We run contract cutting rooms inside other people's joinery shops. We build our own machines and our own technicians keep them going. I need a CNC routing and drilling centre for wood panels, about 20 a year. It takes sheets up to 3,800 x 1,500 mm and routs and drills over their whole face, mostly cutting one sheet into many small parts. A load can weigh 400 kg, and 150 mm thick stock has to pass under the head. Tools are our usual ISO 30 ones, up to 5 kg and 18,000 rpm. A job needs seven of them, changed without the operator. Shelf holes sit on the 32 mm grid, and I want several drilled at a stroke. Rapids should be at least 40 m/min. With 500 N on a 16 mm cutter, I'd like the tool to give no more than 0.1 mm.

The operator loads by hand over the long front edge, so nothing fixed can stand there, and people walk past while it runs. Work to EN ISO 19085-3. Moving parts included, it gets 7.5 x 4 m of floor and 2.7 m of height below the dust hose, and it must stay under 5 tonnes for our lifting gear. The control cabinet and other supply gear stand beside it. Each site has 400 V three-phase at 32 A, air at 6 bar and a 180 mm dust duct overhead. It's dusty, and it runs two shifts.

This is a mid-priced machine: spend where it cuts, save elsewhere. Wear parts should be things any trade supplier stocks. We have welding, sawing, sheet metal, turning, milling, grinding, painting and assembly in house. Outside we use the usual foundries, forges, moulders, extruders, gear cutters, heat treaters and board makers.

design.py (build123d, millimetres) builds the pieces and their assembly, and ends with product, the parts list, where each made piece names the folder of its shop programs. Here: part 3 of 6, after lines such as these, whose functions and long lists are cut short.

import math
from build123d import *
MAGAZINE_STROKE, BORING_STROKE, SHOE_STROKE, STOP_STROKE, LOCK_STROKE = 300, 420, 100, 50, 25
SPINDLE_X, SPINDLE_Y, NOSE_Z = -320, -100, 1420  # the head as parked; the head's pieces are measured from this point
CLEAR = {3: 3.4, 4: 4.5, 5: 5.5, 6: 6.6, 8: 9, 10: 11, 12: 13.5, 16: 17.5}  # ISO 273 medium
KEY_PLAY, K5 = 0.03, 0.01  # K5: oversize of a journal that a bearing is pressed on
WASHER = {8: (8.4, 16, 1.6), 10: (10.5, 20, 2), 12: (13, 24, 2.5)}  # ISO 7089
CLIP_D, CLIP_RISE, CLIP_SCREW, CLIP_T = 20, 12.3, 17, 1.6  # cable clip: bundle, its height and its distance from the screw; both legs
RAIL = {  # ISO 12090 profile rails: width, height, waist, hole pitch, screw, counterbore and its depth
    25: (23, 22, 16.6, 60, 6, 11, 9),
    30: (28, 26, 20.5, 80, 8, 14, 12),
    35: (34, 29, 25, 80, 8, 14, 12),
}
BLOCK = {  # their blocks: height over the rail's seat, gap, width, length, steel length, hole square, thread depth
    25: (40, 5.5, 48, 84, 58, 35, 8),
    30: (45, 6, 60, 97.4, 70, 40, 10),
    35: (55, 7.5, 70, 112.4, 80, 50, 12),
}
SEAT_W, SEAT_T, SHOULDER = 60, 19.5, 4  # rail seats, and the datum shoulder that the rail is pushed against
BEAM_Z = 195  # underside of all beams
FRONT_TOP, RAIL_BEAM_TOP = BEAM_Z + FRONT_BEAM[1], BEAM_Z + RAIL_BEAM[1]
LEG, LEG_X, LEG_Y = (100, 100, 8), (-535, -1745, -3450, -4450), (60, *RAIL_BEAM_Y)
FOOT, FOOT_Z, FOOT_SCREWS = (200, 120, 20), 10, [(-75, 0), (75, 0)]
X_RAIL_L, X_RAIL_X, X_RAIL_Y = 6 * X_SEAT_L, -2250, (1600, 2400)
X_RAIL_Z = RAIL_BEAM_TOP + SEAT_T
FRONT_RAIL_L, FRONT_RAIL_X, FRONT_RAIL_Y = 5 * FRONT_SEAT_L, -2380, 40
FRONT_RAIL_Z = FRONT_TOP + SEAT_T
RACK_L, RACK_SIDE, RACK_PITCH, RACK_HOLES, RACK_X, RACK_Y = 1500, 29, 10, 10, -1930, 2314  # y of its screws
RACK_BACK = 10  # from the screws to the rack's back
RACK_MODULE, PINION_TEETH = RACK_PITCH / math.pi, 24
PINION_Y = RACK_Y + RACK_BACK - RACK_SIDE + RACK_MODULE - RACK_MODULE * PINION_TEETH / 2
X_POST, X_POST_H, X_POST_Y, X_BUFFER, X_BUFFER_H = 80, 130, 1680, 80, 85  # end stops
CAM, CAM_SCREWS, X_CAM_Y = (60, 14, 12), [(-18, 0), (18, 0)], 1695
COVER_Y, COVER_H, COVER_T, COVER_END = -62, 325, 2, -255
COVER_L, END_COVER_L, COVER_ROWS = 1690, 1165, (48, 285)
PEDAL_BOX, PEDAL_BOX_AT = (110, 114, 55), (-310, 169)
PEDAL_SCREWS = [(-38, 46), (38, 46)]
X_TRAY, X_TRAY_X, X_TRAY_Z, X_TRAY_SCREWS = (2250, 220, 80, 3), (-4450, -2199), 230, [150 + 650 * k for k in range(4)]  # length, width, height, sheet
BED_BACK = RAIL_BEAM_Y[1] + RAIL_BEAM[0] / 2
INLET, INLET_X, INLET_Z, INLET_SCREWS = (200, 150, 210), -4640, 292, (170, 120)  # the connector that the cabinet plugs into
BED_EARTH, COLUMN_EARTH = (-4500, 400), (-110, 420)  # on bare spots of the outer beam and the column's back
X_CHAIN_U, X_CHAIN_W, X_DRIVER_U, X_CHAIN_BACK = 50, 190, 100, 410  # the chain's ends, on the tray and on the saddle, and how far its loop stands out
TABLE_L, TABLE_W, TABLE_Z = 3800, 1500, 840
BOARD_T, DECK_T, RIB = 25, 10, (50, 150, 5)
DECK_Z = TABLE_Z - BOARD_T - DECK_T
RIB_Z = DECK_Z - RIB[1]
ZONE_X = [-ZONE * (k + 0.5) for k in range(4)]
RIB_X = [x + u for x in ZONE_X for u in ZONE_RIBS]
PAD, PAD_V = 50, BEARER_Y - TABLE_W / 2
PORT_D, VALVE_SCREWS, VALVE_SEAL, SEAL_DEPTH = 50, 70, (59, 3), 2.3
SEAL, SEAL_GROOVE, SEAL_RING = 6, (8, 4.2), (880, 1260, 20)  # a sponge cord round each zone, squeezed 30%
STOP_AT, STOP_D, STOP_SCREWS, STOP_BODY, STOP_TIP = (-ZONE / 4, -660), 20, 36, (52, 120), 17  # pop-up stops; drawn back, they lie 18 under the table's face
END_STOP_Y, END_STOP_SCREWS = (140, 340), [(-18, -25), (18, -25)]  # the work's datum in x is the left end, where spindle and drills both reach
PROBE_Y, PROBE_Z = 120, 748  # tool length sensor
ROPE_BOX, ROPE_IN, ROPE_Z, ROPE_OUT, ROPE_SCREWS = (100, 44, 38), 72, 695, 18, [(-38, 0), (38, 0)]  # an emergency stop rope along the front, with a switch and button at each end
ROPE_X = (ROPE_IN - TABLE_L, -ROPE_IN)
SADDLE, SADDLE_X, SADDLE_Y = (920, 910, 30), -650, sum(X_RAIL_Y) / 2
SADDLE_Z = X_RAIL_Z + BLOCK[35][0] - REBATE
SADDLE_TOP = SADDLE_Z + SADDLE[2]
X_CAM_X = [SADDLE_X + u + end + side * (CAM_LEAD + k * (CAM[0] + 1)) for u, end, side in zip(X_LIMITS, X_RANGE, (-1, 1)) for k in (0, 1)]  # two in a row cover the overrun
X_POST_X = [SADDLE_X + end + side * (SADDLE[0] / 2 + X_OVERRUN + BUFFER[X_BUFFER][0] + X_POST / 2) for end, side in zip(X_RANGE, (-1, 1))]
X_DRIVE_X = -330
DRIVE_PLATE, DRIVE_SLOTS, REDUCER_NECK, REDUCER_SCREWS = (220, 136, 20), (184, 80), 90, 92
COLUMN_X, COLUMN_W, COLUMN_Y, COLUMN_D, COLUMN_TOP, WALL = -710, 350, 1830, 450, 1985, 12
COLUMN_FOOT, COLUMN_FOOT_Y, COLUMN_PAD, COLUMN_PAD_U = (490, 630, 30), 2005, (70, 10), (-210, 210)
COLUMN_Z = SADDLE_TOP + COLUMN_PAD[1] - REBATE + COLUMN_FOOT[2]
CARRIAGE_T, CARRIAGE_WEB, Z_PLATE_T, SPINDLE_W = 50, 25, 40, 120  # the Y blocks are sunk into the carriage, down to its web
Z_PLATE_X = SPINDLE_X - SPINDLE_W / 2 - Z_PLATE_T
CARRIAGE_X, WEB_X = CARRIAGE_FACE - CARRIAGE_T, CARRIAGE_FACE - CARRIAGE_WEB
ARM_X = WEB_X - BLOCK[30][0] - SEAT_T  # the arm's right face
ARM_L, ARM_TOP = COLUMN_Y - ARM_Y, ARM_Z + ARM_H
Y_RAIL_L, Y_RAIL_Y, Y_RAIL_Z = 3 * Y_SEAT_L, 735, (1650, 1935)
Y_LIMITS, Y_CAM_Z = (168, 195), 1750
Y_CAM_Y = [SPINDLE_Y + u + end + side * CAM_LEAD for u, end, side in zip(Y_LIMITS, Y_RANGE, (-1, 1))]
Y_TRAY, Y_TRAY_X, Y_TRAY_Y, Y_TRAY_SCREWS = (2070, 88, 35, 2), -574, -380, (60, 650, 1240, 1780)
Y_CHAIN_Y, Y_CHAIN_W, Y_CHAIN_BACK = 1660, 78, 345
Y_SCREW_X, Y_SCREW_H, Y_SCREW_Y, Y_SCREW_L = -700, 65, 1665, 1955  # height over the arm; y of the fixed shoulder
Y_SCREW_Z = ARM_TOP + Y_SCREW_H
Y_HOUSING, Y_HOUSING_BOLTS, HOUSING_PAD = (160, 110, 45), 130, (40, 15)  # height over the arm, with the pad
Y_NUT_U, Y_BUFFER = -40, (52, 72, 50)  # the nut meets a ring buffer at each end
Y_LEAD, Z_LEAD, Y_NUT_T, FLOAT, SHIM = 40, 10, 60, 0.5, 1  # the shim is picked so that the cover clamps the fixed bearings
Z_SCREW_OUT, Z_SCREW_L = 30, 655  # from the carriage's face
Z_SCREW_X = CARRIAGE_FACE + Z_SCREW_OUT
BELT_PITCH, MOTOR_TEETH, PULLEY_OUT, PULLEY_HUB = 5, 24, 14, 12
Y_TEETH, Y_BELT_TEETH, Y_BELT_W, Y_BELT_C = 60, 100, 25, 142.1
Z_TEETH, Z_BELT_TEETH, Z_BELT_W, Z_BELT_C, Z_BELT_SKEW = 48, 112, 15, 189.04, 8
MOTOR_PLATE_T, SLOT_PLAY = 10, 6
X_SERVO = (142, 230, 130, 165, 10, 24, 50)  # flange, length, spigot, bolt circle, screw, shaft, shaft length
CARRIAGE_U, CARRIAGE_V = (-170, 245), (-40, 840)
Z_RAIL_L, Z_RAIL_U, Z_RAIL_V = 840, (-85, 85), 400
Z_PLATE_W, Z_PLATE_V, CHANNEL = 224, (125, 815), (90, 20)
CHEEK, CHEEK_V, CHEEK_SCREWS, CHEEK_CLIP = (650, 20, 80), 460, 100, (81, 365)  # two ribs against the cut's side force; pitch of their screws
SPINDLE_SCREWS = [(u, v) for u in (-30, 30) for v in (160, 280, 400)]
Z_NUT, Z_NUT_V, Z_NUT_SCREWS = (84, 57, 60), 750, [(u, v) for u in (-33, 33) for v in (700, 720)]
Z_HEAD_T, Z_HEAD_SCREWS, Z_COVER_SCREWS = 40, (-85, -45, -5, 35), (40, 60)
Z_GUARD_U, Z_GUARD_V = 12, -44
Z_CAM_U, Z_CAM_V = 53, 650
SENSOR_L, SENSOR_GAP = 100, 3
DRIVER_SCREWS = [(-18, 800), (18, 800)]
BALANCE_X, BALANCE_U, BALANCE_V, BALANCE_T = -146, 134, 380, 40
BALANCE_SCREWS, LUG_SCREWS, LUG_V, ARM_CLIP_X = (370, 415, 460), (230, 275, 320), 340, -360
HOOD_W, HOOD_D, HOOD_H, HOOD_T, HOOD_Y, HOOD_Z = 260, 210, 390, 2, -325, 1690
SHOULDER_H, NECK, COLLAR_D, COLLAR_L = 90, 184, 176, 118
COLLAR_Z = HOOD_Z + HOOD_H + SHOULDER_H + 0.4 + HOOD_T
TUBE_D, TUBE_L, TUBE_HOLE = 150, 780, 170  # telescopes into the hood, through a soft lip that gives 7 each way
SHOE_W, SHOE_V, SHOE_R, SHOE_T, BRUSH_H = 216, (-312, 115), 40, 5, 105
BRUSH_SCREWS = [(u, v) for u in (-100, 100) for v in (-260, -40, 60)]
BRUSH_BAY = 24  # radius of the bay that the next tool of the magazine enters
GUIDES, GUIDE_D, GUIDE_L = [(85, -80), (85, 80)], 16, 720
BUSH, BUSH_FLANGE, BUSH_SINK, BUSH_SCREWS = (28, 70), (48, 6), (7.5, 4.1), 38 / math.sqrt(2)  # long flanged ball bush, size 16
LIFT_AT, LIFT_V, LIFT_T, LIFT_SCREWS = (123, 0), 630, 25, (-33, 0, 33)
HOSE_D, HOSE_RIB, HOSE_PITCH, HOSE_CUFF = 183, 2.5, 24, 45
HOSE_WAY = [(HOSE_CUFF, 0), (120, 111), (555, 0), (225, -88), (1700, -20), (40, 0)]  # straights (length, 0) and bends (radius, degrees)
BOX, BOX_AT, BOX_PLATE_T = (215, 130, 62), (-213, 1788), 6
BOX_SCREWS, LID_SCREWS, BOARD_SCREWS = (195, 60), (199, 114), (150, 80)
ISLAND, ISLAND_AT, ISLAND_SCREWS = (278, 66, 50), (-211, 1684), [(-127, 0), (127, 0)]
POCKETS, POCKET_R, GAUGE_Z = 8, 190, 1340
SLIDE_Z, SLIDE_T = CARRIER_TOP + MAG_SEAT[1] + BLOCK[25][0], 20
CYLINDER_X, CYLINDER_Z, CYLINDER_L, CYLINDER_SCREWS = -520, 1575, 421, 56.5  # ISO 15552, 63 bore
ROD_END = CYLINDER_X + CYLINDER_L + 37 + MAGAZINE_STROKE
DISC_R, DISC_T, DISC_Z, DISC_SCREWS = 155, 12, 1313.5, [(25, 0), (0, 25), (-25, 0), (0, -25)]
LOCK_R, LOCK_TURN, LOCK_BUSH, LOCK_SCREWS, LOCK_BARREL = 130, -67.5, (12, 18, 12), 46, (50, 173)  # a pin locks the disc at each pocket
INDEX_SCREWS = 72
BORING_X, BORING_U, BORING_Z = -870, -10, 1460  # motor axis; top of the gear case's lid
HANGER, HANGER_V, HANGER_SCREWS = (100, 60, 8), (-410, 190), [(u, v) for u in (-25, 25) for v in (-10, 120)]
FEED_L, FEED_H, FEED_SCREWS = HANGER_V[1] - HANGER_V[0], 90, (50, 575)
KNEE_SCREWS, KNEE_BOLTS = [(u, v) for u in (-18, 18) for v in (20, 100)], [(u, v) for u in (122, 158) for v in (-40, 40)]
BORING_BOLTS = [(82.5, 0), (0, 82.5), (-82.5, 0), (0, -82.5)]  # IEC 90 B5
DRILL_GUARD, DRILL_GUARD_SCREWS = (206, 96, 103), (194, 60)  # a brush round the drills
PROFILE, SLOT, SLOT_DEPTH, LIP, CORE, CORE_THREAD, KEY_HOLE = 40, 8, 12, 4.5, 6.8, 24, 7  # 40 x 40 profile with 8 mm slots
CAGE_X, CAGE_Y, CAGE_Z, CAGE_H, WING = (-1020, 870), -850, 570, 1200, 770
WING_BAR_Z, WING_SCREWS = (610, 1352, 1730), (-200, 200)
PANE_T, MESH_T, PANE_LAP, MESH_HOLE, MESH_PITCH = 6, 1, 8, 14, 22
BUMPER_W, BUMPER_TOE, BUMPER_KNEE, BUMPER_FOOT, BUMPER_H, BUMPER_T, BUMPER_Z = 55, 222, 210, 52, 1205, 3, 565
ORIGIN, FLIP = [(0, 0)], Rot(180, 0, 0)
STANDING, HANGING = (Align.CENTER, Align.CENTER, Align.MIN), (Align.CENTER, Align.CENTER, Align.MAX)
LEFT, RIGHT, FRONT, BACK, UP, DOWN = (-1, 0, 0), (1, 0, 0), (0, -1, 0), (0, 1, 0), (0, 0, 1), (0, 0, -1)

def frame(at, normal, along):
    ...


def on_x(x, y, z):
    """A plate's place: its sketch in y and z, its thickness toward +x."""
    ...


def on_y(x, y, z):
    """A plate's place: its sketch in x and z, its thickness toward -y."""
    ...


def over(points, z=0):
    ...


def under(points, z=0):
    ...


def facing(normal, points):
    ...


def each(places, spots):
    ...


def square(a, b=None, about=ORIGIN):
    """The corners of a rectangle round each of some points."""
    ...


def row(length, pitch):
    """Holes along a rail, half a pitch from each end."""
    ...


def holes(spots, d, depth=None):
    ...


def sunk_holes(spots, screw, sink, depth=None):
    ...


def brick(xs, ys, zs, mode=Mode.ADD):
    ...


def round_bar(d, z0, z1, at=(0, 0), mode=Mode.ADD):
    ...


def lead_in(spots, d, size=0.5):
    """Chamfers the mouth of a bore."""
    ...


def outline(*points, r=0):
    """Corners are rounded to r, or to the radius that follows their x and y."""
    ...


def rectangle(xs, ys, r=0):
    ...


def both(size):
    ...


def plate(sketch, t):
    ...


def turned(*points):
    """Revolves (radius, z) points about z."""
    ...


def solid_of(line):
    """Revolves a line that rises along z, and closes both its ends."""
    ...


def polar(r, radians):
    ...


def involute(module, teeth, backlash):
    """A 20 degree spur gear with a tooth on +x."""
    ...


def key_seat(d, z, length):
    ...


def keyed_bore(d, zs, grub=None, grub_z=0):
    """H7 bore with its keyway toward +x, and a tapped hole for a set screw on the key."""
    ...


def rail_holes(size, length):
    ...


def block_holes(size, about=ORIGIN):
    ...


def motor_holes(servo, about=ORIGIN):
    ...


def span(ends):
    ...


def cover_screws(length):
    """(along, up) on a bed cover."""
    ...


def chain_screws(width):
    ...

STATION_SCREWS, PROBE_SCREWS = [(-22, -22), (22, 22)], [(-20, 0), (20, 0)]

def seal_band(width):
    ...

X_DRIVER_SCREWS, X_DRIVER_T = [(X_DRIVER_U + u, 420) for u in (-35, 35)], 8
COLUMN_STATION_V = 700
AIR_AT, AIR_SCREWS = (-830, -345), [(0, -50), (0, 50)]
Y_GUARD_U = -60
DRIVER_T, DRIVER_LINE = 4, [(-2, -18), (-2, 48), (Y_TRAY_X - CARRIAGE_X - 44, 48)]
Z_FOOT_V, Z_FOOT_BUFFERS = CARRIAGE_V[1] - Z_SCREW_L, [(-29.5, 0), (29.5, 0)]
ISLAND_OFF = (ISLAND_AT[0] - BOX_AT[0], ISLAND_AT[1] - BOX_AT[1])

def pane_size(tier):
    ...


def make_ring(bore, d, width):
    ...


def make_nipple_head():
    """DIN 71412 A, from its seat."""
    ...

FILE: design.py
def make_cable_clip():
    with BuildPart() as clip:
        with BuildSketch(Plane.XZ):
            Rectangle(CLIP_SCREW + 6, CLIP_T, align=Align.MIN)
            with Locations((0, CLIP_RISE)):
                Circle(CLIP_RISE - 0.1)
                Circle(CLIP_D / 2, mode=Mode.SUBTRACT)
        extrude(amount=6, both=True)
        holes(over([(CLIP_SCREW, 0)]), 5.3)
    return clip.part


def make_ring_terminal():
    with BuildPart() as terminal:
        round_bar(15, 0, 1)
        brick((0, 16), both(5), (0, 1))
        with Locations(*facing(RIGHT, [(14, 0, 3.5)])):
            Cylinder(3.3, 13, align=STANDING)
        holes(over(ORIGIN), WASHER[8][0])
    return terminal.part


def make_sensor():
    with BuildPart() as sensor:
        turned((0, 0), (6, 0), (6, SENSOR_L - 8), (4.5, SENSOR_L - 8), (4.5, SENSOR_L), (0, SENSOR_L))
    return sensor.part


# ---------------------------------------------------------------- Bought guides and drives
def rail_section(size, play=0):
    w, h, waist = RAIL[size][:3]
    half = [(w / 2, 0), (w / 2, 0.45 * h), (waist / 2, 0.58 * h), (waist / 2, 0.68 * h), (w / 2, 0.8 * h), (w / 2, 0.95 * h), (w / 2 - 0.05 * h, h + play)]
    return Plane.YZ * outline(*[(y + play, z) for y, z in half], *[(-y - play, z) for y, z in half[::-1]])


def make_rail(size, length):
    _, h, _, _, screw, head, sink = RAIL[size]
    with BuildPart() as rail:
        extrude(rail_section(size), length / 2, both=True)
        with Locations(*over(rail_holes(size, length), h)):
            CounterBoreHole(screw / 2 + 0.5, head / 2, sink, h)
    return rail.part


def make_block(size):
    h, gap, w, length, steel, _, deep = BLOCK[size]
    with BuildPart() as block:
        brick(both(steel), both(w), (gap, h))
        brick(both(length), both(w - 2), (gap, h - 2.5))  # end caps with wipers
        extrude(rail_section(size, 0.15), length, both=True, mode=Mode.SUBTRACT)
        holes(over(block_holes(size), h), RAIL[size][4], deep)
        add(facing(RIGHT, [(length / 2, 0, h - 10)])[0] * make_nipple_head())
    return block.part


def make_ball_bush():
    with BuildPart() as bush:
        round_bar(BUSH[0], 0, BUSH[1])
        round_bar(BUSH_FLANGE[0], 0, BUSH_FLANGE[1])
        holes(over(ORIGIN), GUIDE_D + 0.06)
        with Locations(*over(square(BUSH_SCREWS), BUSH_FLANGE[1])):
            CounterBoreHole(CLEAR[4] / 2, BUSH_SINK[0] / 2, BUSH_SINK[1], BUSH_FLANGE[1])
    return bush.part


RACK_SCREWS = row(RACK_L, RACK_L / RACK_HOLES)


def make_rack():
    tip, lean = RACK_BACK - RACK_SIDE, math.tan(math.radians(20))
    root, top, foot = tip + 2.25 * RACK_MODULE, RACK_PITCH / 4 - RACK_MODULE * lean - 0.02, RACK_PITCH / 4 + 1.25 * RACK_MODULE * lean - 0.02
    teeth = [(x + u, v) for x, _ in row(RACK_L, RACK_PITCH) for u, v in ((-foot, root), (-top, tip), (top, tip), (foot, root))]
    with BuildPart() as rack:
        plate(outline((-RACK_L / 2, RACK_BACK), (-RACK_L / 2, root), *teeth, (RACK_L / 2, root), (RACK_L / 2, RACK_BACK)), RACK_SIDE)
        sunk_holes(over(RACK_SCREWS, RACK_SIDE), 8, 9)
    return rack.part


def make_pinion():
    with BuildPart() as pinion:
        plate(involute(RACK_MODULE, PINION_TEETH, 0.06), RACK_SIDE)
        round_bar(55, RACK_SIDE, RACK_SIDE + 16)
        keyed_bore(32, (0, RACK_SIDE + 16), 6, RACK_SIDE + 8)
    return pinion.part


def servo_key(servo):
    """Middle and length of the key on a motor's shaft."""
    length = 36 if servo[6] > 50 else 25
    return servo[6] - 2 - length / 2, length


def rotor_room(servo, length):
    round_bar(servo[5] + 0.2, 18 - length, 5, mode=Mode.SUBTRACT)
    round_bar(servo[0] / 2 + 1, 59.8 - length, -29.8, mode=Mode.SUBTRACT)


def make_servo(servo):
    """Flange on z = 0; the encoder, and the brake if it has one, lie in the rear cap."""
    w, length, spigot, _, screw, _, _ = servo
    with BuildPart() as motor:
        extrude(rectangle(both(w), both(w), 6), 12, dir=DOWN)
        with BuildSketch(Plane.XY.offset(-12)) as barrel:
            Rectangle(w - 2, w - 2)
            chamfer(barrel.vertices(), 0.34 * w)
        extrude(amount=52 - length)
        round_bar(0.8 * w, -length, 40 - length)
        round_bar(spigot - 0.02, 0, 3)
        for z, d in ((62 - length, 28), (20 - length, 22)):  # power and encoder sockets
            with Locations(*facing(BACK, [(0, 0, z)])):
                Cylinder(d / 2, w / 2 + 28, align=STANDING)
        rotor_room(servo, length)
        holes(over(motor_holes(servo)), CLEAR[screw], 13)
    return motor.part


def make_motor_shaft(servo):
    w, length, _, _, _, d, out = servo
    with BuildPart() as shaft:
        round_bar(d - 0.02, 20 - length, out)
        round_bar(w / 2, 60 - length, -30)
        key_seat(d, *servo_key(servo))
    return shaft.part


BORING_MOTOR = (176, 325, *X_SERVO[2:])


def make_boring_motor():
    """IEC 90 frame with a B5 flange, cooling fins and a slotted fan cowl."""
    d, length = BORING_MOTOR[:2]
    with BuildPart() as motor:
        turned((0, 3.5), (64.99, 3.5), (64.99, 0), (100, 0), (100, -10), (62, -10), (72, -50), (72, 110 - length), (d / 2, 110 - length), (d / 2, 6 - length), (d / 2 - 6, -length), (0, -length))
        with Locations((0, 0, -55)), PolarLocations(d / 2 - 10, 24):
            Box(20, 4, length - 160, align=HANGING)
        with Locations((0, 0, 55 - length), (0, 0, 100 - length)), PolarLocations(d / 2, 16):
            Box(4, 9, 20, mode=Mode.SUBTRACT)
        brick((60, 125), both(90), (-170, -80))  # terminal box
        rotor_room(BORING_MOTOR, length)
        holes(over(BORING_BOLTS), CLEAR[10], 11)
    return motor.part


REDUCER_L, NECK_L = 170, 50
OUTPUT_L = SADDLE_TOP + DRIVE_PLATE[2] - X_RAIL_Z - 2
OUTPUT_KEY = (OUTPUT_L - 24, 40)


def make_reducer():
    with BuildPart() as reducer:
        extrude(rectangle(both(116), both(116), 8), 14, dir=DOWN)
        round_bar(104, 20 - REDUCER_L, -14)
        plate(Pos(0, 0, -REDUCER_L) * rectangle(both(X_SERVO[0]), both(X_SERVO[0]), 8), 20)
        round_bar(REDUCER_NECK - 0.03, 0, NECK_L)
        holes(under(ORIGIN, -REDUCER_L), X_SERVO[2], 4)
        round_bar(44.2, -REDUCER_L, -100, mode=Mode.SUBTRACT)
        round_bar(80.4, -105.2, -29.8, mode=Mode.SUBTRACT)
        round_bar(32.2, -30, NECK_L, mode=Mode.SUBTRACT)
        holes(over(square(REDUCER_SCREWS)), CLEAR[10], 15)
        holes(under(motor_holes(X_SERVO), -REDUCER_L), 10, 21)
    return reducer.part


def make_reducer_input():
    with BuildPart() as hub:
        round_bar(44, 8 - REDUCER_L, -105)
        round_bar(60, -105, -90.2)
        keyed_bore(24, (8 - REDUCER_L, 52 - REDUCER_L))
    return hub.part


def make_reducer_output():
    with BuildPart() as shaft:
        round_bar(80, -90, -30)
        round_bar(31.98, -30, OUTPUT_L)
        key_seat(32, *OUTPUT_KEY)
    return shaft.part


# diameter, thread length, journal, pulley's shoulder, drive end, belt, floating bearing's width, circlip groove and its width
Y_BALL = (40, Y_SCREW_L, 30, Y_HOUSING[2] + PULLEY_OUT, 25, Y_BELT_W, 16, 28.6, 1.6)
Z_BALL = (25, Z_SCREW_L, 20, Z_HEAD_T + PULLEY_OUT, 17, Z_BELT_W, 12, 19, 1.3)
Y_PAIR, Y_FLOAT, Z_PAIR, Z_FLOAT, HUB_BEARING = (30, 62, 32), (30, 62, 16), (20, 47, 28), (20, 42, 12), (25, 47, 12)


def pulley_length(belt):
    return belt + 5 + PULLEY_HUB


def ball_key(ball):
    length = 36 if ball[5] > 20 else 25
    return length / 2 + 2 - ball[3] - pulley_length(ball[5]), length


def make_ball_screw(ball):
    d, length, journal, shoulder, end, belt, seat, groove, gap = ball
    r, j, k, low = d / 2, journal / 2, (journal + K5) / 2, -shoulder - pulley_length(belt)
    with BuildPart() as screw:
        turned((0, low), (end / 2 - 0.01, low), (end / 2 - 0.01, -shoulder), (j, -shoulder), (j, 0), (r - 0.5, 0), (r, 0.5), (r, length - 0.5), (r - 0.5, length), (k, length), (k, length + seat),
               (groove / 2, length + seat), (groove / 2, length + seat + gap), (j, length + seat + gap), (j, length + seat + 5), (0, length + seat + 5))
        key_seat(end, *ball_key(ball))
    return screw.part


def make_ball_nut(d, body, length, flange, t, flats, points, hole, nipple):
    with BuildPart() as nut:
        round_bar(flange, -t, 0)
        brick(both(flange), both(flats), (-t, 0), Mode.INTERSECT)
        round_bar(body - 0.03, 0, length - t)
        holes(over(points), hole)
        holes(over(ORIGIN), d + 0.4)
        add(nipple * make_nipple_head())
    return nut.part


def belt_path(teeth, centres):
    """Pitch radii of the screw's and the motor's pulley, the slant of the runs and their length."""
    big, small = (n * BELT_PITCH / (2 * math.pi) for n in (teeth, MOTOR_TEETH))
    slant = math.asin((big - small) / centres)
    return big, small, slant, centres * math.cos(slant)


def on_belt(teeth, centres, s, h):
    """The point s along the belt and h outside its pitch line."""
    big, small, slant, run = belt_path(teeth, centres)
    wrap = small * (math.pi - 2 * slant)
    if s < run:
        return (big + h) * math.sin(slant) + s * math.cos(slant), (big + h) * math.cos(slant) - s * math.sin(slant)
    if s < run + wrap:
        x, y = polar(small + h, math.pi / 2 - slant - (s - run) / small)
        return centres + x, y
    if s < 2 * run + wrap:
        x, y = on_belt(teeth, centres, 2 * run + wrap - s, h)
        return x, -y
    return polar(big + h, slant - math.pi / 2 - (s - 2 * run - wrap) / big)


def make_belt(teeth, centres, count, width):
    big, small, slant, _ = belt_path(teeth, centres)
    tooth = [(-1.5, -0.57), (-1.3, -1.8), (-0.6, -2.55), (0.6, -2.55), (1.3, -1.8), (1.5, -0.57)]
    (x1, y1), (x2, y2) = polar(big + 1.2, math.pi / 2 - slant), polar(small + 1.2, math.pi / 2 - slant)
    with BuildPart() as belt:
        with BuildSketch():
            with BuildLine():
                Line((x1, y1), (centres + x2, y2))
                ThreePointArc((centres + x2, y2), (centres + small + 1.2, 0), (centres + x2, -y2))
                Line((centres + x2, -y2), (x1, -y1))
                ThreePointArc((x1, -y1), (-big - 1.2, 0), (x1, y1))
            make_face()
            Polygon(*[on_belt(teeth, centres, (k + 0.5) * BELT_PITCH + u, h) for k in range(count) for u, h in tooth][::-1], align=None, mode=Mode.SUBTRACT)
        extrude(amount=width / 2, both=True)
    return belt.part


def make_pulley(teeth, centres, belt, bore, motor):
    """HTD 5M; its grooves lie under the belt's teeth."""
    big, small, slant, run = belt_path(teeth, centres)
    if motor:
        r, count, first = small, MOTOR_TEETH, math.pi / 2 - slant - (BELT_PITCH / 2 - run) / small
    else:
        r, count, first = big, teeth, slant - math.pi / 2 - (BELT_PITCH / 2 - 2 * run - small * (math.pi - 2 * slant)) / big
    with BuildPart() as pulley:
        with BuildSketch(Plane.XY.offset(1.5)):
            Circle(r - 0.6)
            with PolarLocations(r - 0.6, count, math.degrees(first)):
                SlotOverall(4.4, 3.3, mode=Mode.SUBTRACT)
        extrude(amount=belt + 2)
        round_bar(2 * r + 5, 0, 1.5)
        round_bar(2 * r + 5, belt + 3.5, belt + 5)
        round_bar(bore + 19, belt + 5, pulley_length(belt))
        keyed_bore(bore, (0, pulley_length(belt)), 6, pulley_length(belt) - PULLEY_HUB / 2)
    return pulley.part


# ---------------------------------------------------------------- Bought spindle and tools
TAPER = [(15.875, 0), (8.82, 48.4)]  # ISO 30, 7:24, from the gauge line


def make_spindle():
    """Long nose, finned stator housing, and a cap with fan, release cylinder and clamp sensors."""
    with BuildPart() as spindle:
        turned((0, 4), (44, 4), (50, 12), (50, 120), (0, 120))
        plate(Pos(0, 0, 120) * rectangle(both(SPINDLE_W), both(SPINDLE_W), 10), 310)
        with Locations((SPINDLE_W / 2, 0, 275)), GridLocations(1, 14, 1, 6):
            Box(12, 6, 270, mode=Mode.SUBTRACT)
        plate(Pos(0, 0, 430) * rectangle(both(SPINDLE_W - 8), both(SPINDLE_W - 8), 14), 100)
        brick((20, 50), (0, 50), (530, 560))  # plug
        round_bar(45.2, 0, 422, mode=Mode.SUBTRACT)
        round_bar(71, 149.8, 380.2, mode=Mode.SUBTRACT)
        holes(facing(LEFT, [(-SPINDLE_W / 2, u, v) for u, v in SPINDLE_SCREWS]), 8, 16)
    return spindle.part


def make_spindle_shaft():
    with BuildPart() as shaft:
        turned(*TAPER[::-1], (29, 0), (29, 3.5), (22.5, 3.5), (22.5, 150), (35, 150), (35, 380), (22.5, 380), (22.5, 420), (0, 420), (0, 74), (7.4, 74), (7.4, 72), (8.82, 72))
    return shaft.part


def make_gripper():
    """Four spring fingers on the drawbar close behind the pull stud's knob."""
    with BuildPart() as gripper:
        turned((4.35, 63), (5.15, 63), (5.15, 64.65), (7.4, 66.9), (7.4, 74), (0, 74), (0, 73.2), (6.6, 73.2), (6.6, 67.25), (4.35, 65))
        with Locations((0, 0, 71)), PolarLocations(0, 2, 0, 180):
            Box(20, 1.5, 10, align=HANGING, mode=Mode.SUBTRACT)
    return gripper.part


def make_tool_holder():
    with BuildPart() as holder:
        turned((0, -25), (8, -25), (8, -60), (21, -60), (25, -56), (25, -35), (18, -35), (18, -19), (25, -19), (25, -15.1), (22, -15.1), (22, -7), (25, -7), (25, -3), (15.875, -3), *TAPER,
               (6.5, 48.4), (6.5, 53), (4.5, 55), (4.5, 65), (6.5, 67), (6.5, 70), (4.5, 72), (0, 72))
    return holder.part


def make_cutter(d, shank, flute):
    """Hangs from its shank's end; two flutes."""
    with BuildPart() as cutter:
        round_bar(d, -shank - flute, 0)
        with Locations((0, 0, -shank - flute)), PolarLocations(0.45 * d, 2):
            Cylinder(0.28 * d, flute, align=STANDING, mode=Mode.SUBTRACT)
    return cutter.part


def make_drill():
    with BuildPart() as drill:
        add(make_cutter(10, 34, 43))
        brick((4, 6), both(10), (-20, -6), Mode.SUBTRACT)  # flat for the set screw
    return drill.part


# ---------------------------------------------------------------- Bought pneumatics
CYLINDER_SWITCHES = (60.5, 60.5 + MAGAZINE_STROKE)


def make_magazine_cylinder():
    with BuildPart() as body:
        for z in (0, CYLINDER_L - 40.5):
            plate(Pos(0, 0, z) * rectangle(both(75), both(75), 7), 40.5)
            holes(facing(RIGHT, [(37.5, 0, z + 20)]), 16, 10)  # G3/8 port
        round_bar(70, 40.5, CYLINDER_L - 40.5)
        for at in square(CYLINDER_SCREWS):
            round_bar(8, 40.5, CYLINDER_L - 40.5, at)  # tie rods
        for z in CYLINDER_SWITCHES:
            brick(both(8), (34, 41), (z - 12, z + 12))
        round_bar(45, -4, 0)
        round_bar(45, CYLINDER_L, CYLINDER_L + 27)
        round_bar(63, 40.5, CYLINDER_L - 40.5, mode=Mode.SUBTRACT)
        round_bar(20.2, 50, CYLINDER_L + 27, mode=Mode.SUBTRACT)
        holes(under(square(CYLINDER_SCREWS)), 8, 16)
    return body.part


def make_magazine_piston():
    with BuildPart() as rod:
        round_bar(62.8, 40.6 + MAGAZINE_STROKE, CYLINDER_L - 40.6)
        round_bar(20, CYLINDER_L - 41, ROD_END - CYLINDER_X)
        round_bar(16, ROD_END - CYLINDER_X, ROD_END - CYLINDER_X + 30)
    return rod.part


BALANCE_CYLINDER = (32, 500, 30, 26, BALANCE_V - LUG_V)  # bore, stroke, nose thread, its length, rod's shoulder
SHOE_CYLINDER = (25, SHOE_STROKE, 22, 22, 28)


SHOE_SWITCH = (0, -17, -SHOE_STROKE - 45)  # sees the shoe up


def make_round_cylinder(size, switch=None):
    bore, stroke, nose, nose_l, _ = size
    back = -stroke - 80
    with BuildPart() as body:
        round_bar(bore + 2, back, 0)
        round_bar(bore + 6, -20, 0)
        round_bar(bore + 6, back, back + 20)
        round_bar(nose, 0, nose_l)
        if switch:
            with Locations(switch):
                Box(8, 8, 24)
        round_bar(bore, back + 20, -20, mode=Mode.SUBTRACT)
        round_bar(12.2, -21, nose_l, mode=Mode.SUBTRACT)
    return body.part


def make_round_piston(size, travel):
    """What the travel leaves of the stroke is shared between its ends."""
    bore, stroke, _, _, shoulder = size
    front = -20.1 - (stroke + travel) / 2
    with BuildPart() as rod:
        round_bar(bore - 0.2, front - 39.8, front)
        round_bar(12, front, shoulder)
        round_bar(10, shoulder, shoulder + 20)
    return rod.part


def make_stop_cylinder():
    w, h = STOP_BODY
    with BuildPart() as body:
        extrude(rectangle(both(w), both(w), 5), h, dir=DOWN)
        brick(both(8), (w / 2, w / 2 + 6), (15 - h, 39 - h))  # switch: pin down
        round_bar(32, 15 - h, -35, mode=Mode.SUBTRACT)
        round_bar(STOP_D + 0.2, -36, 0, mode=Mode.SUBTRACT)
        holes(over(square(STOP_SCREWS)), 6, 14)
        holes(facing(RIGHT, [(0, u, v) for u, v in END_STOP_SCREWS]), CLEAR[5])
    return body.part


def make_stop_pin():
    with BuildPart() as pin:
        round_bar(31.8, 15.1 - STOP_BODY[1], -35.1 - STOP_STROKE)
        round_bar(STOP_D, -36 - STOP_STROKE, STOP_TIP)
    return pin.part


LOCK_TIP, LOCK_PISTON = SLIDE_Z - DISC_Z - 1.5, (-90, -70)


def make_lock_cylinder():
    """Hangs from its flange; the pin runs in a long bush in its nose."""
    d, length = LOCK_BARREL
    with BuildPart() as body:
        extrude(rectangle(both(60), both(60), 5), 8, dir=DOWN)
        round_bar(19.99, 0, 4)
        round_bar(d, -length, -8)
        brick((d / 2 - 1, d / 2 + 6), both(8), (-40, -16))  # switches: locked and free
        round_bar(32, LOCK_PISTON[0] - 0.1, LOCK_PISTON[1] + LOCK_STROKE + 0.1, mode=Mode.SUBTRACT)
        round_bar(20.02, -length, LOCK_PISTON[0], mode=Mode.SUBTRACT)
        holes(over(square(LOCK_SCREWS)), CLEAR[5], 9)
    return body.part


def make_lock_pin():
    r, nose = LOCK_BUSH[0] / 2 - 0.025, -LOCK_BARREL[1] - 10
    with BuildPart() as pin:
        solid_of([(3.5, -LOCK_TIP), (r, 4 - LOCK_TIP), (r, nose), (10, nose), (10, LOCK_PISTON[0]), (15.9, LOCK_PISTON[0]), (15.9, LOCK_PISTON[1])])
    return pin.part


def make_lock_bush():
    with BuildPart() as bush:
        add(make_ring(LOCK_BUSH[0], LOCK_BUSH[1] + 0.02, LOCK_BUSH[2]))
        lead_in(over(ORIGIN, LOCK_BUSH[2]), LOCK_BUSH[0], 1)
        chamfer(bush.edges().group_by(Axis.Z)[0].sort_by(SortBy.RADIUS)[-1], 0.5)
    return bush.part


FEED_SLIDER, FEED_SERVO = (BORING_STROKE - 270, 270), ((-140, -60), (100, 270), (0, 80))
FEED_SOCKETS = [(FEED_SERVO[0][0], v, 40) for v in (160, 120)]  # power and brake; encoder
FEED_HOLES = [(u, v + BORING_Z - NOSE_Z - sum(HANGER_V) / 2) for u, v in KNEE_SCREWS]


def feed_section(play):
    half = [(40, 0), (40, 50 - play), (35, 50 - play), (35, 58 - play), (40, 58 - play), (40, 70 + play)]
    return Plane.XZ * outline(*[(x + play, z) for x, z in half], *[(-x - play, z) for x, z in half[::-1]])


def make_feed_cylinder():
    """A ball screw inside the barrel moves the slider; its servo hangs beside it."""
    with BuildPart() as body:
        extrude(feed_section(0), FEED_L / 2, both=True)
        for side in (-1, 1):
            with Locations((0, side * (FEED_L - 29.8) / 2, 0)):
                Box(80, 29.8, 76, align=STANDING)  # end caps
        brick((FEED_SERVO[0][0], -40), (FEED_SERVO[1][1] + 0.2, FEED_L / 2), (0, 76))  # belt box
        extrude(Plane.XZ.offset(-FEED_SERVO[1][1] - 1) * rectangle(FEED_SERVO[0], FEED_SERVO[2], 8), span(FEED_SERVO[1]), dir=FRONT)
        with Locations(*facing(LEFT, FEED_SOCKETS)):
            Cylinder(10, 30)
        sunk_holes(over(square(*FEED_SCREWS), 76), 8, 27)
    return body.part


def make_feed_slider():
    with BuildPart() as slider:
        brick(both(104), FEED_SLIDER, (50.3, FEED_H))
        extrude(feed_section(0.15), FEED_L, both=True, mode=Mode.SUBTRACT)
        holes(over(FEED_HOLES, FEED_H), 8, 18)
    return slider.part


VACUUM_PORT = facing(FRONT, [(0, -38, -70)])[0]


def make_zone_valve():
    """Its flange seals under the deck; the main runs through its two hose tails."""
    with BuildPart() as valve:
        extrude(rectangle(both(90), both(90), 8), 14, dir=DOWN)
        round_bar(66, -245, -14)
        with Locations(*facing(RIGHT, [(0, 0, -205)])):
            Cylinder(28, 170)
            Cylinder(PORT_D / 2 - 2, 170, mode=Mode.SUBTRACT)
        with Locations(VACUUM_PORT):
            Cylinder(12, 12, align=HANGING)
        round_bar(PORT_D, -232, 0, mode=Mode.SUBTRACT)
        holes([VACUUM_PORT], 10, 16)
        brick(both(50), both(50), (-300, -245))  # coil
        with Locations((0, 0, -SEAL_DEPTH)):
            add(make_ring(VALVE_SEAL[0], VALVE_SEAL[0] + 8, SEAL_DEPTH), mode=Mode.SUBTRACT)
        holes(over(square(VALVE_SCREWS)), 6, 15)
    return valve.part


def make_vacuum_switch():
    with BuildPart() as switch:
        turned((1.5, -10), (5, -10), (5, 0), (9, 0), (9, 8), (15, 8), (15, 55), (6, 55), (6, 68), (0, 68), (0, 5), (1.5, 5))
    return switch.part


def make_rack_oiler():
    """From the saddle's top: its cup drips through the stem on to a brush."""
    tip = X_RAIL_Z + RACK_SIDE + 0.3 - SADDLE_TOP
    with BuildPart() as oiler:
        solid_of([(5, tip), (5, -SADDLE[2]), (6, -SADDLE[2]), (6, 0), (9, 0), (9, 8), (5, 8), (5, 30), (11, 32), (11, 90), (8, 93)])
    return oiler.part


def make_tail_cap():
    with BuildPart() as cap:
        round_bar(62, -30, 4)
        round_bar(54.4, -30, 0, mode=Mode.SUBTRACT)  # stretched 3% over the tail
    return cap.part

def make_valve_island():
    w, h, d = ISLAND
    with BuildPart() as island:
        brick(both(w), both(h), (0, 24))
        with GridLocations(38, 1, 6, 1):
            Box(32, h, d, align=STANDING)
        sunk_holes(over(ISLAND_SCREWS, 24), 5, 9)
    return island.part


def make_air_unit():
    with BuildPart() as unit:
        plate(rectangle(both(60), both(124), 6), 6)
        brick(both(56), both(70), (6, 62))
        round_bar(36, 62, 84)
        brick((-28, -4), (-35, -20), (62, 100))  # coil of the dump valve
        round_bar(14, 62, 92, (-16, 27))  # pressure switch
        with Locations(*facing(FRONT, [(0, -35, 42)])):
            Cylinder(18, 8, align=STANDING)
        holes(over(AIR_SCREWS), CLEAR[6])
    return unit.part


def make_grommet(bore, hole, wall, barb=1):
    r = hole / 2
    with BuildPart() as grommet:
        turned((bore / 2, 2), (r + 3, 2), (r + 3, 0), (r, 0), (r, -wall), (r + barb, -wall), (r, -wall - 2), (bore / 2, -wall - 2))
    return grommet.part


def make_slide_ring():
    with BuildPart() as ring:
        add(make_grommet(TUBE_HOLE - 6, TUBE_HOLE, HOOD_T))
        add(Pos(0, 0, 1) * make_ring(TUBE_D + 0.1, TUBE_HOLE, 1))
    return ring.part


def make_gauge():
    with BuildPart() as gauge:
        turned((1.5, -10), (5, -10), (5, 0), (31.5, 0), (31.5, 26), (28, 26), (28, 23), (0, 23), (0, 10), (1.5, 10))
    return gauge.part


# ---------------------------------------------------------------- Bought electrics
INDEX_GRUB = 59


def make_index_motor():
    with BuildPart() as motor:
        plate(rectangle(both(90), both(90), 6), 8)
        plate(rectangle(both(58), both(58), 6), 52)
        with Locations(*facing(RIGHT, [(20, 0, 28)])):
            Cylinder(24, 135, align=STANDING)
        round_bar(25.2, 0, 52, mode=Mode.SUBTRACT)
        round_bar(44.4, 14.8, 40.2, mode=Mode.SUBTRACT)
        holes(over(square(INDEX_SCREWS)), CLEAR[6])
    return motor.part


def make_index_sleeve():
    with BuildPart() as sleeve:
        turned((0, 1), (12.5, 1), (12.5, 15), (22, 15), (22, 40), (12.5, 40), (12.5, 53), (17, 53), (17, 66), (0, 66))
        keyed_bore(14, (0, 66), 6, INDEX_GRUB)
    return sleeve.part


BOX_LID, BOX_FLOOR, BOARD_UP, PLUG_H = 10, 5, 11, 10
GLANDS = [facing(way, [(way[0] * BOX[0] / 2, v, 34)])[0] for way in (LEFT, RIGHT) for v in (-32, -8)]


def make_enclosure():
    w, h, d = BOX
    with BuildPart() as box:
        plate(rectangle(both(w), both(h), 5), d - BOX_LID)
        extrude(Pos(0, 0, BOX_FLOOR) * rectangle(both(w - 6), both(h - 6), 2), d, dir=UP, mode=Mode.SUBTRACT)
        for at in square(*LID_SCREWS):
            round_bar(13, 0, d - BOX_LID, at)
        for at in square(*BOARD_SCREWS):
            round_bar(7, 0, BOARD_UP, at)
        with Locations(*GLANDS):
            Cylinder(10, 8, align=STANDING)
        holes(each(GLANDS, [Pos(0, 0, 8)]), 14, 12)
        holes(over(square(*LID_SCREWS), d - BOX_LID), 4, 12)
        holes(over(square(*BOARD_SCREWS), BOARD_UP), 3, 8)
        holes(over(square(*BOX_SCREWS)), CLEAR[5], BOX_FLOOR)
    return box.part


def make_enclosure_lid():
    with BuildPart() as lid:
        plate(rectangle(both(BOX[0]), both(BOX[1]), 5), BOX_LID)
        extrude(rectangle(both(BOX[0] - 30), both(BOX[1] - 6), 2), BOX_LID - 3, dir=UP, mode=Mode.SUBTRACT)
        with Locations(*over(square(*LID_SCREWS), BOX_LID)):
            CounterBoreHole(CLEAR[4] / 2, 4, 4)
    return lid.part


def make_inlet():
    w, h, d = INLET
    with BuildPart() as inlet:
        plate(rectangle(both(w), both(h), 8), 6)
        plate(rectangle(both(w - 60), both(h - 20), 10), d)
        brick((-70, -58), both(90), (40, d - 30), Mode.SUBTRACT)  # the face that the cabinet's plug enters
        holes(over(square(*INLET_SCREWS)), CLEAR[8])
    return inlet.part


def make_pedal_box():
    w, h, d = PEDAL_BOX
    with BuildPart() as box:
        plate(rectangle(both(w), both(h), 10), d)
        chamfer(box.edges().group_by(Axis.Z)[-1], 3)
        holes(under(PEDAL_SCREWS), 5, 12)
    return box.part


def make_stop_station():
    with BuildPart() as box:
        plate(rectangle(both(68), both(68), 6), 53)
        holes(over(ORIGIN, 53), 22, 30)
        sunk_holes(over(STATION_SCREWS, 53), 5, 47)
    return box.part


def make_stop_button():
    with BuildPart() as button:
        turned((0, 23), (11, 23), (11, 53), (15, 53), (15, 68), (20, 68), (20, 78), (14, 84), (0, 85))
    return button.part


def make_rope_switch():
    """It trips when the rope is pulled, and when it goes slack."""
    w, h, d = ROPE_BOX
    with BuildPart() as box:
        plate(rectangle(both(w), both(h), 5), d)
        with Locations(*facing(RIGHT, [(w / 2, 0, ROPE_OUT)])):
            Cylinder(8, 18, align=STANDING)
        holes(over(ORIGIN, d), 22, 20)
        sunk_holes(over(ROPE_SCREWS, d), 5, d - 6)
    return box.part


def make_rope_button():
    d = ROPE_BOX[2]
    with BuildPart() as button:
        solid_of([(11, d - 20), (11, d), (14, d), (14, d + 11), (20, d + 11), (20, d + 20), (14, d + 26)])
    return button.part


def make_tool_probe():
    with BuildPart() as probe:
        brick(both(60), (-14, 24), (0, 6))
        brick(both(60), (14, 24), (0, 56))
        with Locations(*facing(BACK, [(0, 24, 32)])):
            Cylinder(20, 54, align=STANDING)
            Cylinder(14, 66, align=STANDING)
        holes(over(PROBE_SCREWS), CLEAR[5], 7)
    return probe.part


CHAIN_H, CHAIN_PITCH, CHAIN_PIN = 40, 56, 35


def chain_size(ends, back):
    """From the fixed end: how far the moving end is, where the loop's bend begins, and its radius."""
    far = (ends[0].inverse() * ends[1] * Pos(0, 0, CHAIN_H / 2)).position
    r = (far.Z - CHAIN_H / 2) / 2
    return far.X, far.X + back - r, r


def chain_links(ends, back):
    """Middle and slant of each link, and their pitch."""
    far, bend, r = chain_size(ends, back)
    length = 2 * (bend - CHAIN_PIN) - far + math.pi * r
    count = round(length / CHAIN_PITCH)
    pins = []
    for k in range(count + 1):
        s = CHAIN_PIN + length * k / count
        turn = min(max(s - bend, 0) / r, math.pi)
        pins.append(Vector(min(s, bend) + r * math.sin(turn) - max(s - bend - math.pi * r, 0), CHAIN_H / 2 + r - r * math.cos(turn)))
    return [Pos((a + b) / 2) * Rot(0, 0, math.degrees(math.atan2((b - a).Y, (b - a).X))) for a, b in zip(pins, pins[1:])], length / count


def make_chain(ends, back, width, keep):
    links, pitch = chain_links(ends, back)
    loop = keep == Keep.TOP
    links = [link for link in links if (link.position.Y > CHAIN_H / 2 + 0.1 if loop else link.position.Y < 2 * CHAIN_H)]
    with BuildPart() as chain:
        for k in (0, 1):
            with BuildSketch(Plane.XZ) as plates:
                with Locations(*links[k::2]):
                    SlotCenterToCenter(pitch, CHAIN_H - k)
            for side in (-1, 1):
                extrude(Pos(0, side * (width / 2 - 2 - k / 2), 0) * plates.sketch, 1.9, both=True)
        with BuildSketch(Plane.XZ) as bars:
            with Locations(*links), GridLocations(1, CHAIN_H - 12, 1, 2):
                Rectangle(14, 4)
        extrude(bars.sketch, width / 2 - 2, both=True)
        with BuildPart(mode=Mode.PRIVATE) as bracket:
            brick((-15, 30), both(width), (0, 6))
            holes(over(chain_screws(width)), CLEAR[6])
        add(ends[0].inverse() * ends[loop] * bracket.part)
        split(bisect_by=Plane.XY.offset(CHAIN_H + (1 if loop else 0.5)), keep=keep)
    return chain.part


# ---------------------------------------------------------------- Bought hose, brush and seals
def hose_stations():
    """Planes along the hose at half its ribs' pitch, from the collar up."""
    x, z, heading, planes = 0, 0, math.pi / 2, [Plane.XY]
    for size, turn in HOSE_WAY:
        length = size * abs(math.radians(turn)) if turn else size
        count = 2 * max(1, round(length / HOSE_PITCH))
        for _ in range(count):
            step = math.radians(turn) / count
            dx, dz = polar(length / count, heading + step / 2)
            x, z, heading = x + dx, z + dz, heading + step
            planes.append(Plane((x, 0, z), x_dir=(math.sin(heading), 0, -math.cos(heading)), z_dir=(math.cos(heading), 0, math.sin(heading))))
    return planes


def make_dust_hose():
    planes = hose_stations()
    ribbed = [k % 2 and 4 < k < len(planes) - 5 for k in range(len(planes))]
    with BuildPart() as hose:
        add(Solid.make_loft([Wire.make_circle(HOSE_D / 2 + HOSE_RIB * rib, plane) for plane, rib in zip(planes, ribbed)], ruled=True))
        add(Solid.make_loft([Wire.make_circle(COLLAR_D / 2, plane) for plane in planes[::2]], ruled=True), mode=Mode.SUBTRACT)
    return hose.part


def make_hose_clamp():
    with BuildPart() as clamp:
        add(make_ring(HOSE_D, HOSE_D + 2, 12))
        brick((-HOSE_D / 2 - 11, -HOSE_D / 2 - 0.6), both(22), (0, 12))  # worm housing
    return clamp.part


def make_duct_sleeve():
    with BuildPart() as sleeve:
        turned((87, -38), (88, -38), (88, 0), (92, 0), (92, 150), (91, 150), (91, 1), (87, 1))
    return sleeve.part


BAY_AT = (POCKET_R - POCKET_R * math.cos(2 * math.pi / POCKETS), -POCKET_R * math.sin(2 * math.pi / POCKETS))


def brush_line(inset):
    with BuildSketch() as line:
        add(rectangle(both(SHOE_W - 2 * inset), (SHOE_V[0] + inset, SHOE_V[1] - inset), SHOE_R - inset))
        with Locations((BAY_AT[0] + SHOE_W / 2, BAY_AT[1])):
            SlotCenterToCenter(SHOE_W, 2 * (BRUSH_BAY - 2 + inset), mode=Mode.SUBTRACT)
    return line.sketch


def make_brush():
    with BuildPart() as brush:
        for inset, h, mode in ((2, BRUSH_H, Mode.ADD), (10, BRUSH_H, Mode.SUBTRACT), (0, 18, Mode.ADD), (15, 18, Mode.SUBTRACT)):
            extrude(brush_line(inset), h, dir=DOWN, mode=mode)
        holes(over(BRUSH_SCREWS), 4, 14)
    return brush.part


def make_drill_guard():
    w, d, h = DRILL_GUARD
    with BuildPart() as guard:
        for inset, depth, mode in ((0, 8, Mode.ADD), (11, h, Mode.ADD), (19, h, Mode.SUBTRACT)):
            extrude(rectangle(both(w - 2 * inset), both(d - 2 * inset), 22 - inset), depth, dir=DOWN, mode=mode)
        holes(over(square(*DRILL_GUARD_SCREWS)), CLEAR[4])
    return guard.part


def make_zone_seal():
    with BuildPart() as seal:
        plate(seal_band(SEAL), SEAL)
    return seal.part


def make_gasket(tier):
    w, h = pane_size(tier)
    with BuildPart() as gasket:
        Box(w + 2 * (SLOT_DEPTH - PANE_LAP), h + 2 * (SLOT_DEPTH - PANE_LAP), SLOT)
        Box(w - 2 * PANE_LAP, h - 2 * PANE_LAP, SLOT, mode=Mode.SUBTRACT)
        Box(w, h, PANE_T, mode=Mode.SUBTRACT)
    return gasket.part


BUMPER_BUSH, BUMPER_HOLES = (16, 13), facing(LEFT, [(0, z - BUMPER_Z, u) for z in WING_BAR_Z for u in WING_SCREWS])


def make_bumper_back():
    with BuildPart() as back:
        brick((0, BUMPER_T), (0, BUMPER_H), both(WING))
        with Locations(*BUMPER_HOLES):
            Cylinder(BUMPER_BUSH[0] / 2, BUMPER_BUSH[1], align=HANGING)
        holes(BUMPER_HOLES, 8, BUMPER_BUSH[1] - 1)
    return back.part


def make_bumper_pad():
    """Soft foam over a contact mat: the whole face switches, and gives 35; the toe gives 140."""
    with BuildPart() as pad:
        side = outline((BUMPER_T, 0), (BUMPER_TOE, 0, 6), (BUMPER_TOE, BUMPER_FOOT, 12), (BUMPER_W, BUMPER_KNEE, 20), (BUMPER_W, BUMPER_H, 10), (BUMPER_T, BUMPER_H))
        extrude(side, WING / 2, dir=UP, both=True)
        holes(BUMPER_HOLES, *BUMPER_BUSH)
    return pad.part


# ---------------------------------------------------------------- Places
ALONG_Y, UPRIGHT, HALF_TURN = Rot(0, 0, 90), Rot(0, -90, 0), Rot(0, 0, 180)
FEET = [Pos(x, y, FOOT_Z) for x in LEG_X for y in LEG_Y]
X_RAILS = [Pos(X_RAIL_X, y, X_RAIL_Z) for y in X_RAIL_Y]
FRONT_RAIL = Pos(FRONT_RAIL_X, FRONT_RAIL_Y, FRONT_RAIL_Z)
RACKS = [Pos(RACK_X + k * RACK_L, RACK_Y, X_RAIL_Z) for k in (-1, 0, 1)]
X_POSTS = [Pos(x, X_POST_Y, RAIL_BEAM_TOP) * Rot(0, 0, turn) for x, turn in zip(X_POST_X, (0, 180))]
X_CAMS = [Pos(x, X_CAM_Y, RAIL_BEAM_TOP) for x in X_CAM_X]
COVERS = [(COVER_END - 2 * COVER_L - END_COVER_L, END_COVER_L), (COVER_END - 2 * COVER_L, COVER_L), (COVER_END - COVER_L, COVER_L)]
COVER_AT = [on_x(x, COVER_Y, BEAM_Z) for x, _ in COVERS]
COVER_SPOTS = [on_y(x + u, COVER_Y, BEAM_Z + v) for x, length in COVERS for u, v in cover_screws(length)]
PEDAL = on_y(PEDAL_BOX_AT[0], COVER_Y, PEDAL_BOX_AT[1])
INLET_AT = frame((INLET_X, BED_BACK, INLET_Z), BACK, RIGHT)
X_CHAIN_Y = BED_BACK + X_TRAY[1] / 2
X_CHAIN_ENDS = [Pos(X_TRAY_X[0] + X_CHAIN_U, X_CHAIN_Y, X_TRAY_Z + X_TRAY[3]), Pos(SADDLE_X + X_DRIVER_U, X_CHAIN_Y, SADDLE_TOP + X_DRIVER_T)]
PADS = [(x, TABLE_W / 2 + v) for x in RIB_X for v in (-PAD_V, PAD_V)]
RIB_MID = RIB_Z + RIB[1] / 2
END_RIBS = [Pos(-RIB[0] / 2, TABLE_W / 2, RIB_MID) * ALONG_Y, Pos(RIB[0] / 2 - TABLE_L, TABLE_W / 2, RIB_MID) * Rot(0, 0, -90)]
DECKS = [Pos(x, TABLE_W / 2, DECK_Z) for x in ZONE_X]
END_STOPS = [Pos(-TABLE_L - STOP_BODY[0] / 2, y, DECK_Z) for y in END_STOP_Y]
STOPS = each(DECKS, over([STOP_AT])) + END_STOPS
REAR_BOARDS, FRONT_BOARDS = each(DECKS, [Pos(0, 0, DECK_T)]), each(DECKS, [Pos(0, 0, DECK_T) * HALF_TURN])
PROBE = on_x(0, PROBE_Y, PROBE_Z)
STATION = frame((COLUMN_X, COLUMN_Y + COLUMN_D, COLUMN_Z + COLUMN_STATION_V), BACK, UP)
ROPE_ENDS = [on_y(x, 0, ROPE_Z) * Rot(0, 0, turn) for x, turn in zip(ROPE_X, (0, 180))]

SADDLE_AT = Pos(SADDLE_X, SADDLE_Y, SADDLE_Z)
COLUMN_AT = Pos(COLUMN_X, COLUMN_FOOT_Y, COLUMN_Z - COLUMN_FOOT[2])
COLUMN_MID = COLUMN_Y + COLUMN_D / 2
EARTHS = [frame((BED_EARTH[0], BED_BACK, BED_EARTH[1]), BACK, DOWN), frame((COLUMN_X + COLUMN_EARTH[0], COLUMN_Y + COLUMN_D, COLUMN_Z + COLUMN_EARTH[1]), BACK, DOWN)]
DRIVE = Pos(X_DRIVE_X, PINION_Y, SADDLE_TOP)
REDUCER = frame((X_DRIVE_X, PINION_Y, SADDLE_TOP + DRIVE_PLATE[2]), DOWN, BACK)
X_MOTOR, PINION = REDUCER * Pos(0, 0, -REDUCER_L), REDUCER * Pos(0, 0, OUTPUT_L) * FLIP
Y_RAILS = [on_x(ARM_X + SEAT_T, Y_RAIL_Y, z) for z in Y_RAIL_Z]
Y_CAMS = [on_x(ARM_X, y, Y_CAM_Z) for y in Y_CAM_Y]
Y_HOUSINGS = [on_y(Y_SCREW_X, Y_SCREW_Y, Y_SCREW_Z), frame((Y_SCREW_X, Y_SCREW_Y - Y_SCREW_L, Y_SCREW_Z), BACK, LEFT)]
Y_BELT = frame((Y_SCREW_X, Y_SCREW_Y + Y_HOUSING[2], Y_SCREW_Z), BACK, UP)
Y_SCREW, Y_MOTOR = Y_BELT * Pos(0, 0, -Y_HOUSING[2]) * FLIP, Y_BELT * Pos(Y_BELT_C, 0, 0)
Y_GUARD = Y_BELT * frame((Y_GUARD_U, 0, MOTOR_PLATE_T), RIGHT, BACK)
Y_NUT = on_y(Y_SCREW_X, SPINDLE_Y + Y_NUT_U + Y_NUT_T / 2, Y_SCREW_Z)
AIR = Pos(*AIR_AT, ARM_TOP)
DRIVER_Z = NOSE_Z + DRIVER_SCREWS[0][1]
Y_CHAIN_ENDS = [frame((Y_TRAY_X, Y_CHAIN_Y, ARM_TOP + Y_TRAY[3]), UP, FRONT), frame((Y_TRAY_X, SPINDLE_Y, DRIVER_Z + DRIVER_LINE[1][1] - DRIVER_T / 2), DOWN, FRONT)]

HEAD = Pos(SPINDLE_X, SPINDLE_Y, NOSE_Z)
CARRIAGE, Z_PLATE = on_x(CARRIAGE_X, SPINDLE_Y, NOSE_Z), on_x(Z_PLATE_X, SPINDLE_Y, NOSE_Z)
Z_RAILS = [CARRIAGE * Pos(u, Z_RAIL_V, CARRIAGE_T) * ALONG_Y for u in Z_RAIL_U]
Z_HEAD = Pos(Z_SCREW_X, SPINDLE_Y, NOSE_Z + CARRIAGE_V[1])
Z_MOUNT = Z_HEAD * Pos(0, 0, Z_HEAD_T)
Z_BELT = Z_MOUNT * Rot(0, 0, 90 - Z_BELT_SKEW)
Z_SCREW, Z_MOTOR = Z_BELT * Pos(0, 0, -Z_HEAD_T) * FLIP, Z_BELT * Pos(Z_BELT_C, 0, 0)
Z_GUARD = Z_MOUNT * frame((Z_GUARD_U, Z_GUARD_V, MOTOR_PLATE_T), BACK, LEFT)
Z_NUT_AT, Z_FOOT_AT = (frame((Z_SCREW_X, SPINDLE_Y, NOSE_Z + v), DOWN, BACK) for v in (Z_NUT_V, Z_FOOT_V))
Z_CAM = Z_PLATE * Pos(Z_CAM_U, Z_CAM_V, 0) * FLIP * ALONG_Y
BALANCE = Pos(BALANCE_X, SPINDLE_Y + BALANCE_U, NOSE_Z + BALANCE_V) * FLIP
LUG = on_y(Z_PLATE_X, SPINDLE_Y + Z_PLATE_W / 2 + BALANCE_T, NOSE_Z + LUG_V)
CLIPS = [frame((ARM_CLIP_X - CLIP_SCREW, SPINDLE_Y + BALANCE_U + BALANCE_T / 2, NOSE_Z + BALANCE_V), BACK, RIGHT),
         Z_PLATE * Pos(CHEEK_CLIP[0] + CLIP_SCREW, CHEEK_CLIP[1], Z_PLATE_T + CHEEK[2]) * HALF_TURN]
BUSHES = HEAD * over(GUIDES, LIFT_V + LIFT_T)
LIFT = HEAD * Pos(*LIFT_AT, LIFT_V + LIFT_T) * FLIP
SHOE, YOKE = HEAD * Pos(0, 0, BRUSH_H), HEAD * Pos(0, 0, LIFT_V - SHOE_CYLINDER[4])
HOOD = Pos(SPINDLE_X, HOOD_Y, HOOD_Z)
HOSE = Pos(SPINDLE_X, HOOD_Y, COLLAR_Z + COLLAR_L - HOSE_CUFF)
HOSE_END = HOSE * Location(hose_stations()[-1])
BOX_PLATE = on_y(BOX_AT[0], HOOD_Y - HOOD_D / 2, BOX_AT[1])
ENCLOSURE, VALVES = BOX_PLATE * Pos(0, 0, BOX_PLATE_T), BOX_PLATE * Pos(*ISLAND_OFF, BOX_PLATE_T)
